**Product:** a 2000 mL clear Erlenmeyer shake flask with a reclosable cap, delivered sterile.

**Who and why**
- Cell culture labs grow suspension cultures on orbital shakers. They want a large flask that is ready to use, easy to fill and normally thrown away after one run.

**Use**
- Shaken fill 0.6 to 1.5 L, at 60 to 180 rpm on a 25 mm orbit. Medium must stay out of the neck.
- At least 2 L fits below the neck.
- Volume marks from 500 to 2000 mL, every 100 mL up to 1500, within 5%.
- Free opening at least 75 mm, for pipettes and pouring.
- Hand-hold at least 40 mm tall and at most 100 mm across. Cap at most 120 mm across.
- Empties fully by 150° of tilt.

**Closure**
- No leak in 15 minutes upside down, nor when closed at 4 °C and warmed to 40 °C. The flask must not rock afterwards.
- If twisted: open within 2½ turns at 3 N m or less, and survive closing at 4 N m.

**Fits and limits**
- Standard spring-finger clamps for 2 L flasks: body 162 mm across, within 1 mm, gripped in its lowest 60 mm.
- Capped height at most 280 mm, for stacked shakers.
- Empty mass with cap at most 350 g.
- Stands empty on a 10° slope.

**Environment**
- Electron-beam sterilised; outside wiped with 70% ethanol.
- Some labs autoclave the open flask: 20 minutes at 121 °C.
- Nothing that touches medium may shed or leach.

**Business**
- 50,000 a year.
- Mid-priced consumable; cost matters, but cleanliness and sealing come first.

## Design

## What the brief loads

- **Pressure.** Air closed in at 4 °C and warmed to 40 °C rises by 313/277, or 0.13 bar. Water vapour adds about 0.07 bar. I design for 0.2 bar (0.02 MPa).
- **Inverted.** A full flask puts about 250 mm of water on the closure, 0.025 bar, so warming governs.
- **Shaking.** At 180 rpm on a 25 mm orbit the surface tilts by ω²r/g = 18.85² × 0.0125 / 9.81 = 0.45.
- **Lifting.** With 1.5 L the flask weighs 1.81 kg × 9.81 = 18 N.

## Keeping the wave out of the neck

The clamp fixes the base at 162 mm. Above an upright belt that ends at 45 mm, the wall leans in by 8.5° up to 136 mm. A 45° shoulder then closes to a 90 mm neck. About 2.4 L fits below the neck's foot.

At 1.5 L the level stands near 87 mm. The steady tilt adds 0.45 × 73 = 33 mm, so the wave reaches about 120 mm, below the shoulder. But the medium's own sloshing frequency, √(1.84 × 9.81 / 0.073) = 15.7 rad/s or 150 rpm, lies within the shaker's range, and there the wave can go higher. This needs a shaker test; if medium reaches the neck, the shoulder must rise, for which the height limit leaves 26 mm. The lean also lets the clamp's fingers close in above the belt and hold the flask down.

## Choices weighed

| Choice | Taken | Alternative | Why it loses |
|---|---|---|---|
| Body | steep cone and shoulder | one cone from belt to neck | holds only about 2.1 L below the neck at the same height, a thin margin over 2 L |
| Body material | polycarbonate | glass | 1,160 cm² × 0.2 cm × 2.23 g/cm³ = 517 g |
| Holding the cap | screw thread | pressed-in plug | 1.3 N m of plug drag / 45.8 mm = 28 N of friction, against 132 N of pressure |
| Main seal | plug in a bore | flat seat alone | pressure can lift it |
| | | separate gasket | a third wetted piece to clean and fit |
| Floor | vault open at both sides | flat floor | bulges at least 1.4 mm and rocks |
| | | round dome | a closed recess, which needs a moving base insert in the mould |

## A seal that survives warming

At 0.2 bar the cap is pushed up by 0.02 × π/4 × 91.6² = 132 N. Closing at 3 N m leaves about 1.7 N m for the seat after an estimated 1.3 N m of plug drag. With friction of 0.2 at seat and flanks, the effective lever is 21 mm, so the seat is clamped with only 80 N. A flat seat can therefore open.

The main seal is a thin ring under the cap's top, 7.5 mm long, with a bead 92.2 mm across. It presses into a 91.6 mm bore, which squeezes the ring by 0.6/92.2 = 0.65%. The bead sits a little over 2 mm inside the straight bore, so a small lift doesn't free it.

The 0.6 mm is generous because a 92 mm polypropylene moulding scatters by some tenths. Cooling from 20 to 4 °C also takes up to 0.00008 × 92 × 16 = 0.12 mm, as polypropylene can shrink 0.00008 per °C more than polycarbonate. A 0.3 mm ridge that lands on the rim is the stop and the second seal.

The thread has one start, a 4 mm pitch and 1.75 turns on the neck. Its lead angle is atan(4/(π × 96)) = 0.8°, so it locks itself. Suppose all of a 4 N m closing went into the seat: 190 N plus 132 N of pressure bears on the flanks. They overlap by 0.75 mm, less 0.2 mm for each rounded crest, along 528 mm. That is 1.7 MPa, which is low for both plastics.

The rim seats while the skirt can still drop 2 mm before it meets the neck ring.

## A floor that may bulge but not rock

A flat floor of 53 mm radius, even with its edge held rigid, sinks 0.02 × 53⁴ / (64 × 1780) = 1.4 mm, where 1780 N mm is the bending stiffness of a 2 mm polycarbonate plate. The floor is therefore a shallow vault, 86 mm wide and 5 mm high, between two flat feet. I estimate that it sinks about 3 mm at 0.2 bar, still to be tested.

The vault also lifts the pinch-off seam off the bench. A 54 mm parison flattens to π × 54/2 = 85 mm, which only just fits within it, so the seam's ends must be trimmed flush. It blows up three times to 162 mm.

The wall is 2 mm. At 2.5 mm the pair would weigh about 380 g. At 1.5 mm the floor keeps only 42% of its bending stiffness, which puts its clearance at risk.

## Neck, hand and pouring

The neck is straight for 45 mm and leaves 86 mm free inside. A 101.5 mm ring under the cap stops the hand from slipping off. The ring is hollow behind, so its upper side slopes only 25° from upright. It drains at 115° of tilt, before the shoulder does at 135°.

The scale stands 0.25 mm proud, so it doesn't notch the wall. Each tick is placed from the inside volume. The lowest stands for 500 mL, and on bare ticks it could be taken for 100, so each long tick has its volume beside it in bold figures about 5 mm tall.

## Making the two pieces

| Piece | Material | Process | What it asks of the shape |
|---|---|---|---|
| Flask | clear polycarbonate | blow moulding, then rim faced and bore turned | one even wall, a 28 mm heel radius, a coarse round thread, a vault along the mould's pull |
| Cap | medical polypropylene | injection moulding, gated in the middle of the top | draft, and a thread shallow enough to strip off the core |

Polycarbonate is clear and stands 121 °C unloaded. Polypropylene is softer, so the plug yields and not the neck.

Blowing alone won't hold a bore true enough for the plug. An injected preform would give a finished neck, but needs a second precision mould. At 50,000 a year I prefer one blow mould and a short lathe operation. The lathe holds the straight neck and takes 0.3 mm a side from the bore.

The cap's thread is 1 mm deep, so stripping stretches the skirt by 2/95.5 = 2.1%. This avoids an unscrewing core.

There are no bought parts in the product.

## Order of assembly

1. Blow and trim the flask; face the rim and turn the bore.
2. Rinse out the chips, dry, and gauge bore and thread.
3. Stand the flask up and screw the cap on from above, with limited torque.
4. Leak-test samples, bag and irradiate.

## Check against the brief

| Target | Verdict |
|---|---|
| 2 L below the neck | met, about 2.4 L |
| Medium out of the neck at 60 to 180 rpm | to be tested |
| Marks 500 to 2000 mL, every 100 up to 1500 | met, with the volume in mL beside each long tick; the scale runs on to 2500 |
| Marks within 5% | to be tested; 0.5 mm of wall error shifts the 500 mL mark by about 15 mL, or 3% |
| Opening 75 mm | met, 86 |
| Hand-hold 40 tall, 100 across | met, 45 and 90 |
| Cap 120 mm | met, 106 |
| Empty by 150° | met, from 135° |
| No leak inverted or after warming | to be tested |
| No rocking after warming | to be tested |
| Open within 2½ turns | met; the thread lets go after about 1¾ |
| Open at 3 N m or less | to be tested; estimates are 1.7 after standing, but 1.3 + 80 N × 19.8 mm = 2.9 straight after closing at 3 N m, which a seat that sticks can push past 3. After closing at 4 the cap opens at 1.3 + 2.7 × 19.8/21 = 3.8, a miss if the limit holds there too, which the buyer must say. The remedy is a stop that takes the excess torque |
| Closing at 4 N m | met on stress: 1.7 MPa on the thread, 190 / (0.4 × π × 93.6) = 1.6 MPa on the seat ridge, where polypropylene yields at about 25 MPa |
| Clamp, 162 ± 1 mm | drawn at 162, and 162.25 over the scale, which leaves 0.75 mm for moulding scatter; not shown until the blow moulder's tolerance is known |
| Height 280 mm | met, 253.5 |
| Mass 350 g | met, about 310: 1,160 cm² × 0.2 cm × 1.2 g/cm³ = 278, plus 33 for the cap |
| 10° slope | met, about 14°: feet reach 29 mm from the middle, centre of mass 113 mm up |
| Sterilising, ethanol, 121 °C, leaching, shedding | to be tested, with a particle count for the turned bore and the rubbing plug |
| Cost | not costed |

Trade-offs, and what stays open:

- **Warm leak test.** Pressure domes the cap's top, and that tilt draws the plug's tip inward. This is the least certain point: the tip's travel must be worked out against the bead's press of 0.3 mm a side, less the moulding scatter, and the cap's top thickened or ribbed if it uses that up.
- **Aeration.** The solid cap passes gas only when loosened by about 1½ turns, which leaves a quarter turn of thread. Nothing yet shows that the cap stays on like this while shaken; ask the buyer whether it needs a vent.
- **Feet.** They touch the bench on only about 7 cm², so an adhesive mat holds poorly. Use a clamp.
- **Scale in the clamp.** The fingers can hide marks up to about 1 L; read them before clamping.
- **Neck.** At 90 mm it is wide for small hands. Pour with the second hand under the heel.
- **Autoclaving.** Only with the cap off.

design.py (build123d, millimetres) builds the pieces and their assembly, and ends with product, the parts list, where each made piece names the folder of its shop programs. Its other words: bodies: what moves as one, the first standing still; joints: a tree, each at 0 in the pose drawn; holds_by: the pair that keeps a setting, or hand, or load; stops: copies that meet at the end of a range; order: each copy with the way it comes from, and how far; show: about six seconds of the product at work; comes_out: pulls right out; yearly: how many are made in a year; spec: the ratings, loads, sizes and flows of such a product; lead: screwed in along its way.

FILE: design.py
"""Wide-mouth polycarbonate shake flask with a plug-seal screw cap."""

import math

from build123d import *


HEIGHT = 253.5

# Flask
WALL = 2
BASE_D = 162  # sits in a 2 L shaker clamp
HEEL_R = 28
BELT_Z = 45
BELT_R = 20
CONE_ANGLE = 8.5
SHOULDER_Z = 136
SHOULDER_ANGLE = 45
SHOULDER_R = 25
NECK_D = 90
NECK_R = 20
FLARE_ANGLE = 45
FLARE_R = 12
RING_D = 101.5
RING_H = 3
RING_R = 4
RING_ANGLE = 25  # of its upper side: the hollow behind it empties before the shoulder does

# Push-up: keeps the pinch-off seam, and a floor that bulges under the tight cap, off the bench
# The mould has no base insert, so it is a vault along the pull between two feet and not a round dome
PUSH_UP_H = 5
PUSH_UP_W = 86
FOOT_R = 8

# Volume scale: engraved in the mould, so that it stands on the wall and doesn't notch it
SCALE_TURN = 23  # from the front
LONG_TICKS = range(500, 2501, 500)
SHORT_TICKS = range(500, 1500, 100)  # mL
LONG_TICK = 11
SHORT_TICK = 6
TICK_W = 1
TICK_H = 0.25
FIGURE_SIZE = 7  # bold, so that its strokes are about as wide as a tick
FIGURE_GAP = 2  # from the long tick's end

# Neck finish, to no standard: a bottle thread of one start, right hand, that stands on a plain tube
# Both threads are drawn as the helices that the tools form
FINISH_D = 95
PITCH = 4
TURNS = 1.75
THREAD_START = 45  # keeps both ends off the mould's parting
THREAD_DEPTH = 1  # lets the cap strip off its core
THREAD_W = 2.2  # at its foot
THREAD_R = 0.4
THREAD_PLAY = 0.25  # a side
FLANK_ANGLE = 30
RUN_OUT_R = 6
RUN_OUT_ANGLE = 40
LAND_H = 7.5  # from the rim to the thread
RIM_BREAK = 0.2
BORE_D = 91.6  # sized after blowing, for the plug to seal in
BORE_LEAD = 0.3  # a side
BORE_LEAD_H = 3.5

# Cap
CAP_D = 106
CAP_H = 25
CAP_WALL = 2
CAP_EDGE_R = 1.5
RING_DROP = 2.5  # from the skirt's edge to the ring's outer corner
BAND_H = 4.5
SKIRT_D = 102
BLEND_R = 0.4
DRAFT = 1
CORE_DRAFT = 0.5
RIBS = 36
RIB_D = 2.6
RIB_H = 1
CAP_TURNS = 2
MOUTH_D = 101  # leads the cap onto the neck before the thread starts
DIMPLE_D = 8  # sinks the gate's scar
DIMPLE_DEPTH = 0.3
GATE_D = 1.6

# Seals: a bead on a thin plug springs against the bore; as a second seal, the thread draws a ridged seat onto the rim
PLUG_H = 7.5
PLUG_WALL = 0.5
PLUG_PRESS = 0.6  # of the bead over the bore's diameter; the smallest cap keeps 0.15 at 4 C
BEAD_H = 0.25
BEAD_RAMP = 1
BEAD_W = 0.5
PLUG_LEAD = 0.45  # a side
SEAT_H = 0.3
SEAT_W = 0.4

CAP_Z = HEIGHT - CAP_H
RIM_Z = HEIGHT - CAP_WALL - SEAT_H
RING_Z = CAP_Z - RING_DROP
THREAD_Z = RIM_Z - LAND_H - TURNS * PITCH  # the neck thread's lower end; the tube runs on below it, so the rim seats first
FINISH_H = RIM_Z - CAP_Z


def tan(degrees):
    return math.tan(math.radians(degrees))


def rounded_outline(corners):
    """A face through corners (r, z), or (r, z, radius) where they are rounded."""
    with BuildSketch() as outline:
        Polygon(*(corner[:2] for corner in corners), align=None)
        for r, z, *radius in corners:
            if radius:
                fillet(outline.vertices().sort_by_distance((r, z, 0))[0], *radius)
    return outline.sketch


def thread(foot, way, z, turns):
    """A ridge that winds up from z on a wall of radius foot, outside (way 1) or inside (-1), and runs out into the wall at both ends."""
    crest, sunk = foot + way * THREAD_DEPTH, foot - way * THREAD_R
    narrow, wide = (THREAD_W / 2 - height * tan(FLANK_ANGLE) for height in (THREAD_DEPTH, -THREAD_R))
    section = Plane.XZ * rounded_outline([(sunk, z - wide), (crest, z - narrow, THREAD_R), (crest, z + narrow, THREAD_R), (sunk, z + wide)])
    with BuildPart() as ridge:
        sweep(section, Helix(PITCH, turns * PITCH, foot, (0, 0, z)), is_frenet=True)
        for turn, sense in ((0, -way), (turns, way)):
            end = Location((0, 0, turn * PITCH), 360 * turn)
            revolve((end * section).faces(), Axis((foot - way * RUN_OUT_R, 0, 0), (0, 0, sense)).located(end), RUN_OUT_ANGLE)
    return ridge.part.rotate(Axis.Z, THREAD_START)


def flask_solid(inset=0, top=RIM_Z):
    """The flask's body as a solid, inset from the outside."""
    base, neck, ring, finish = (d / 2 for d in (BASE_D, NECK_D, RING_D, FINISH_D))
    shoulder = base - (SHOULDER_Z - BELT_Z) * tan(CONE_ANGLE)
    vault = PUSH_UP_H / 2 + PUSH_UP_W ** 2 / (8 * PUSH_UP_H)
    outline = rounded_outline([
        (0, 0), (base, 0, HEEL_R), (base, BELT_Z, BELT_R), (shoulder, SHOULDER_Z, SHOULDER_R),
        (neck, SHOULDER_Z + (shoulder - neck) / tan(SHOULDER_ANGLE), NECK_R),
        (neck, RING_Z - RING_H - (ring - neck) / tan(FLARE_ANGLE), FLARE_R),
        (ring, RING_Z - RING_H, RING_R), (ring, RING_Z, RING_R),
        (finish, RING_Z + (ring - finish) / tan(RING_ANGLE), RING_R), (finish, top + inset), (0, top + inset)])
    with BuildPart() as solid:
        with BuildSketch(Plane.XZ):
            add(outline)
            if inset:
                mirror(about=Plane.YZ)
                offset(amount=-inset)
                split(bisect_by=Plane.YZ)
        revolve(axis=Axis.Z)
        with BuildSketch(Plane.YZ), Locations((0, PUSH_UP_H - vault)):  # push-up
            Circle(vault + inset)
        extrude(amount=BASE_D, both=True, mode=Mode.SUBTRACT)
        fillet(solid.faces().filter_by(GeomType.CYLINDER).sort_by(Axis.Z)[0].edges(), FOOT_R - inset)
    return solid.part


def level(room, ml):
    """The height to which so many millilitres fill the room."""
    low, high = 0, RIM_Z
    while high - low > 0.1:
        z = (low + high) / 2
        filled = room.split(Plane.XY.offset(z), Keep.BOTTOM).volume / 1000
        low, high = (z, high) if filled < ml else (low, z)
    return round(z, 1)


def flask_form(top=RIM_Z):
    """The flask's outside as a solid, with scale and thread."""
    room = flask_solid(WALL)
    lengths = dict.fromkeys(SHORT_TICKS, SHORT_TICK) | dict.fromkeys(LONG_TICKS, LONG_TICK)
    ticks = {level(room, ml): length for ml, length in lengths.items()}
    with BuildPart() as form:
        with BuildSketch(Plane.XZ.rotated((0, 0, SCALE_TURN))):
            for ml, (z, length) in zip(lengths, ticks.items()):
                with Locations((0, z)):
                    Rectangle(length, TICK_W, align=(Align.MIN, Align.CENTER))
                if ml in LONG_TICKS:
                    with Locations((LONG_TICK + FIGURE_GAP, z)):
                        Text(str(ml), FIGURE_SIZE, font_style=FontStyle.BOLD, align=(Align.MIN, Align.CENTER))
            with Locations((0, (min(ticks) + max(ticks)) / 2)):  # the line that joins the ticks
                Rectangle(TICK_W, max(ticks) - min(ticks) + TICK_W)
        extrude(amount=BASE_D)
        add(flask_solid(-TICK_H), mode=Mode.INTERSECT)
        add(flask_solid(top=top))
        add(thread(FINISH_D / 2, 1, THREAD_Z, TURNS))
    return form.part


def make_flask():
    bore = BORE_D / 2
    with BuildPart() as flask:
        add(flask_form())
        add(flask_solid(WALL), mode=Mode.SUBTRACT)  # one even wall, hollow behind the ring
        with BuildSketch(Plane.XZ):  # one smooth bore behind seal and thread, with its lead-in
            Polygon((0, CAP_Z), (bore, CAP_Z), (bore, RIM_Z - BORE_LEAD_H), (bore + BORE_LEAD, RIM_Z), (0, RIM_Z), align=None)
        revolve(axis=Axis.Z, mode=Mode.SUBTRACT)
        chamfer(flask.faces().sort_by(Axis.Z)[-1].outer_wire().edges(), RIM_BREAK)
    return flask.part


def make_cap():
    slope, taper, ceiling = tan(DRAFT), tan(CORE_DRAFT), CAP_H - CAP_WALL
    band, skirt, bead = (d / 2 for d in (CAP_D, SKIRT_D, BORE_D + PLUG_PRESS))
    crest, root = FINISH_D / 2 + THREAD_PLAY, FINISH_D / 2 + THREAD_PLAY + THREAD_DEPTH
    start = THREAD_Z - CAP_Z - THREAD_W + (THREAD_DEPTH + THREAD_PLAY) * tan(FLANK_ANGLE)  # flank on flank, under the neck's thread
    mouth = start - THREAD_W / 2 - THREAD_R
    plug, tip, shank = bead - BEAD_H, ceiling - PLUG_H, PLUG_H - 2 * BEAD_RAMP - BEAD_W
    seat = (FINISH_D / 2 + BORE_D / 2 + BORE_LEAD) / 2
    rib_length = CAP_H - BAND_H - CAP_EDGE_R + BLEND_R
    rib_tip = RIB_D / 2 - rib_length * slope
    with BuildPart() as rib:
        Cone(RIB_D / 2, rib_tip, rib_length, align=(Align.CENTER, Align.CENTER, Align.MIN))
        fillet(rib.edges().sort_by(Axis.Z)[-1], 2 * BLEND_R)
    section = rounded_outline([
        (MOUTH_D / 2, 0), (band, 0), (band - BAND_H * slope, BAND_H, BLEND_R), (skirt, BAND_H, BLEND_R),  # band
        (skirt - (CAP_H - BAND_H) * slope, CAP_H, CAP_EDGE_R),  # skirt
        (DIMPLE_D / 2, CAP_H), (DIMPLE_D / 2 - GATE_D, CAP_H - DIMPLE_DEPTH),  # top
        (GATE_D / 2, CAP_H - DIMPLE_DEPTH), (GATE_D / 2, CAP_H), (0, CAP_H), (0, ceiling),
        (plug - PLUG_WALL - PLUG_H * slope, ceiling, BLEND_R), (plug - PLUG_WALL, tip), (bead - PLUG_LEAD, tip),  # plug
        (bead, tip + BEAD_RAMP, BLEND_R), (bead, tip + BEAD_RAMP + BEAD_W, BLEND_R), (plug, ceiling - shank),  # bead
        (plug + shank * taper, FINISH_H), (plug + shank * taper + SEAT_H, ceiling),
        (seat - SEAT_W / 2 - SEAT_H, ceiling), (seat - SEAT_W / 2, FINISH_H), (seat + SEAT_W / 2, FINISH_H), (seat + SEAT_W / 2 + SEAT_H, ceiling),  # seat
        (crest - (ceiling - mouth) * taper, ceiling), (root - (ceiling - mouth) * taper, ceiling - THREAD_DEPTH / tan(FLANK_ANGLE)), (root, mouth)])  # bore
    with BuildPart() as cap:
        with BuildSketch(Plane.XZ):
            add(section)
        revolve(axis=Axis.Z)
        add(thread(root, -1, start, CAP_TURNS))
        with Locations((0, 0, BAND_H)), PolarLocations(skirt + RIB_H - RIB_D / 2, RIBS):
            add(rib.part)
    return cap.part


if __name__ == "__main__":
    assembly = Compound(children=[
        Location((0, 0, 0)) * make_flask(),  # Flask-1
        Location((0, 0, CAP_Z)) * make_cap(),  # Cap-1
    ])

UNSCREWED = 360 * CAP_TURNS  # the thread has let go, and the cap lifts straight off
CAP_GRIP = [SKIRT_D / 2 + RIB_H / 2, 0, CAP_Z + CAP_H / 2]
NECK_GRIP = [NECK_D / 2, 0, 190]
PLUG_DRAG = [[10, 1300], [180, 1250], [360, 600], [550, 20], [UNSCREWED, 5]]  # degrees off the seat, N mm
SEAL = ["Cap-1", "Flask-1"]

product = {
    "name": "Wide-mouth polycarbonate shake flask",
    "yearly": 50000,
    "pieces": {
        "Flask": {"folder": "flask", "material": "PC", "finish": "clear"},
        "Cap": {"folder": "cap", "material": "PP medical", "finish": "#1aa88f plastic"},
    },
    "bodies": {"flask": ["Flask-1"], "cap": ["Cap-1"]},
    "joints": [{"name": "unscrew", "type": "screw", "on": "flask", "moves": "cap", "at": [0, 0, RIM_Z], "axis": [0, 0, 1],
                "pitch": PITCH, "range": [0, UNSCREWED], "comes_out": True, "holds_by": SEAL}],  # the plug in the bore, and the self-locking thread
    "stops": [{"joint": "unscrew", "at": 0, "between": SEAL}],  # the rim on the cap's seat
    # Cleaning before capping, and bagging and irradiation after it, are left out
    "order": [{"put": ["Flask-1"]}, {"put": ["Cap-1"], "from": [0, 0, 1], "travel": CAP_H, "lead": PITCH, "at": [0, 0, RIM_Z]}],
    "show": [{"move": {"unscrew": UNSCREWED}, "seconds": 3}, {"move": {"unscrew": 0}, "seconds": 3}],
    "spec": {
        "size": [BASE_D, BASE_D, HEIGHT], "grams": 310,
        "mates": [],
        # 121 C holds only with the cap off; capped, it is used at 4 to 40 C
        "wetted": ["Flask-1", "Cap-1"], "meets": ["water", "ethanol", "autoclave"], "range_c": [4, 121],
        "loads": [{"joint": "unscrew", "newton_metres": 4}, {"in": "Flask-1", "bar": 0.2}],  # hardest closing; capped at 4 C and warmed to 40
        "acts": [
            {"act": "screw cap open", "joint": "unscrew", "from": 0, "to": UNSCREWED, "source": "worked",
             "grip": "Cap-1", "at": CAP_GRIP, "hold": "Flask-1", "by": [SEAL],
             "curve": [[0, 1700], *PLUG_DRAG]},  # after standing, when the seat's preload has relaxed
            {"act": "take the cap off", "mate": "flask neck", "source": "worked", "grip": "Cap-1", "at": CAP_GRIP, "hold": "Flask-1",
             "by": ["its weight"], "curve": [[0, 0], [1, 0.3], [CAP_H, 0.3]]},
            {"act": "screw cap close", "joint": "unscrew", "from": UNSCREWED, "to": 0, "source": "worked",
             "grip": "Cap-1", "at": CAP_GRIP, "hold": "Flask-1", "by": [SEAL],
             "curve": [*PLUG_DRAG[::-1], [0, 3000]]},
            {"act": "lift", "mate": "bench", "source": "worked", "grip": "Flask-1", "at": NECK_GRIP,
             "by": ["its weight with a litre of medium"], "curve": [[0, 0], [1, 12.8], [150, 12.8]]},
            {"act": "spring clamp", "mate": "2 L shaker flask clamp", "source": "usual values", "grip": "Flask-1", "at": NECK_GRIP,
             "by": ["the clamp's fingers and garter spring"], "curve": [[0, 0], [15, 35], [HEEL_R, 15], [BELT_Z, 10], [60, 0]]},
            {"act": "pour", "mate": "receiving vessel", "source": "worked", "grip": "Flask-1", "at": NECK_GRIP,
             "by": ["its weight, as a litre of medium runs out"], "curve": [[0, 12.5], [75, 12.5], [100, 4.2], [135, 2.7]]},
        ],
    },
}
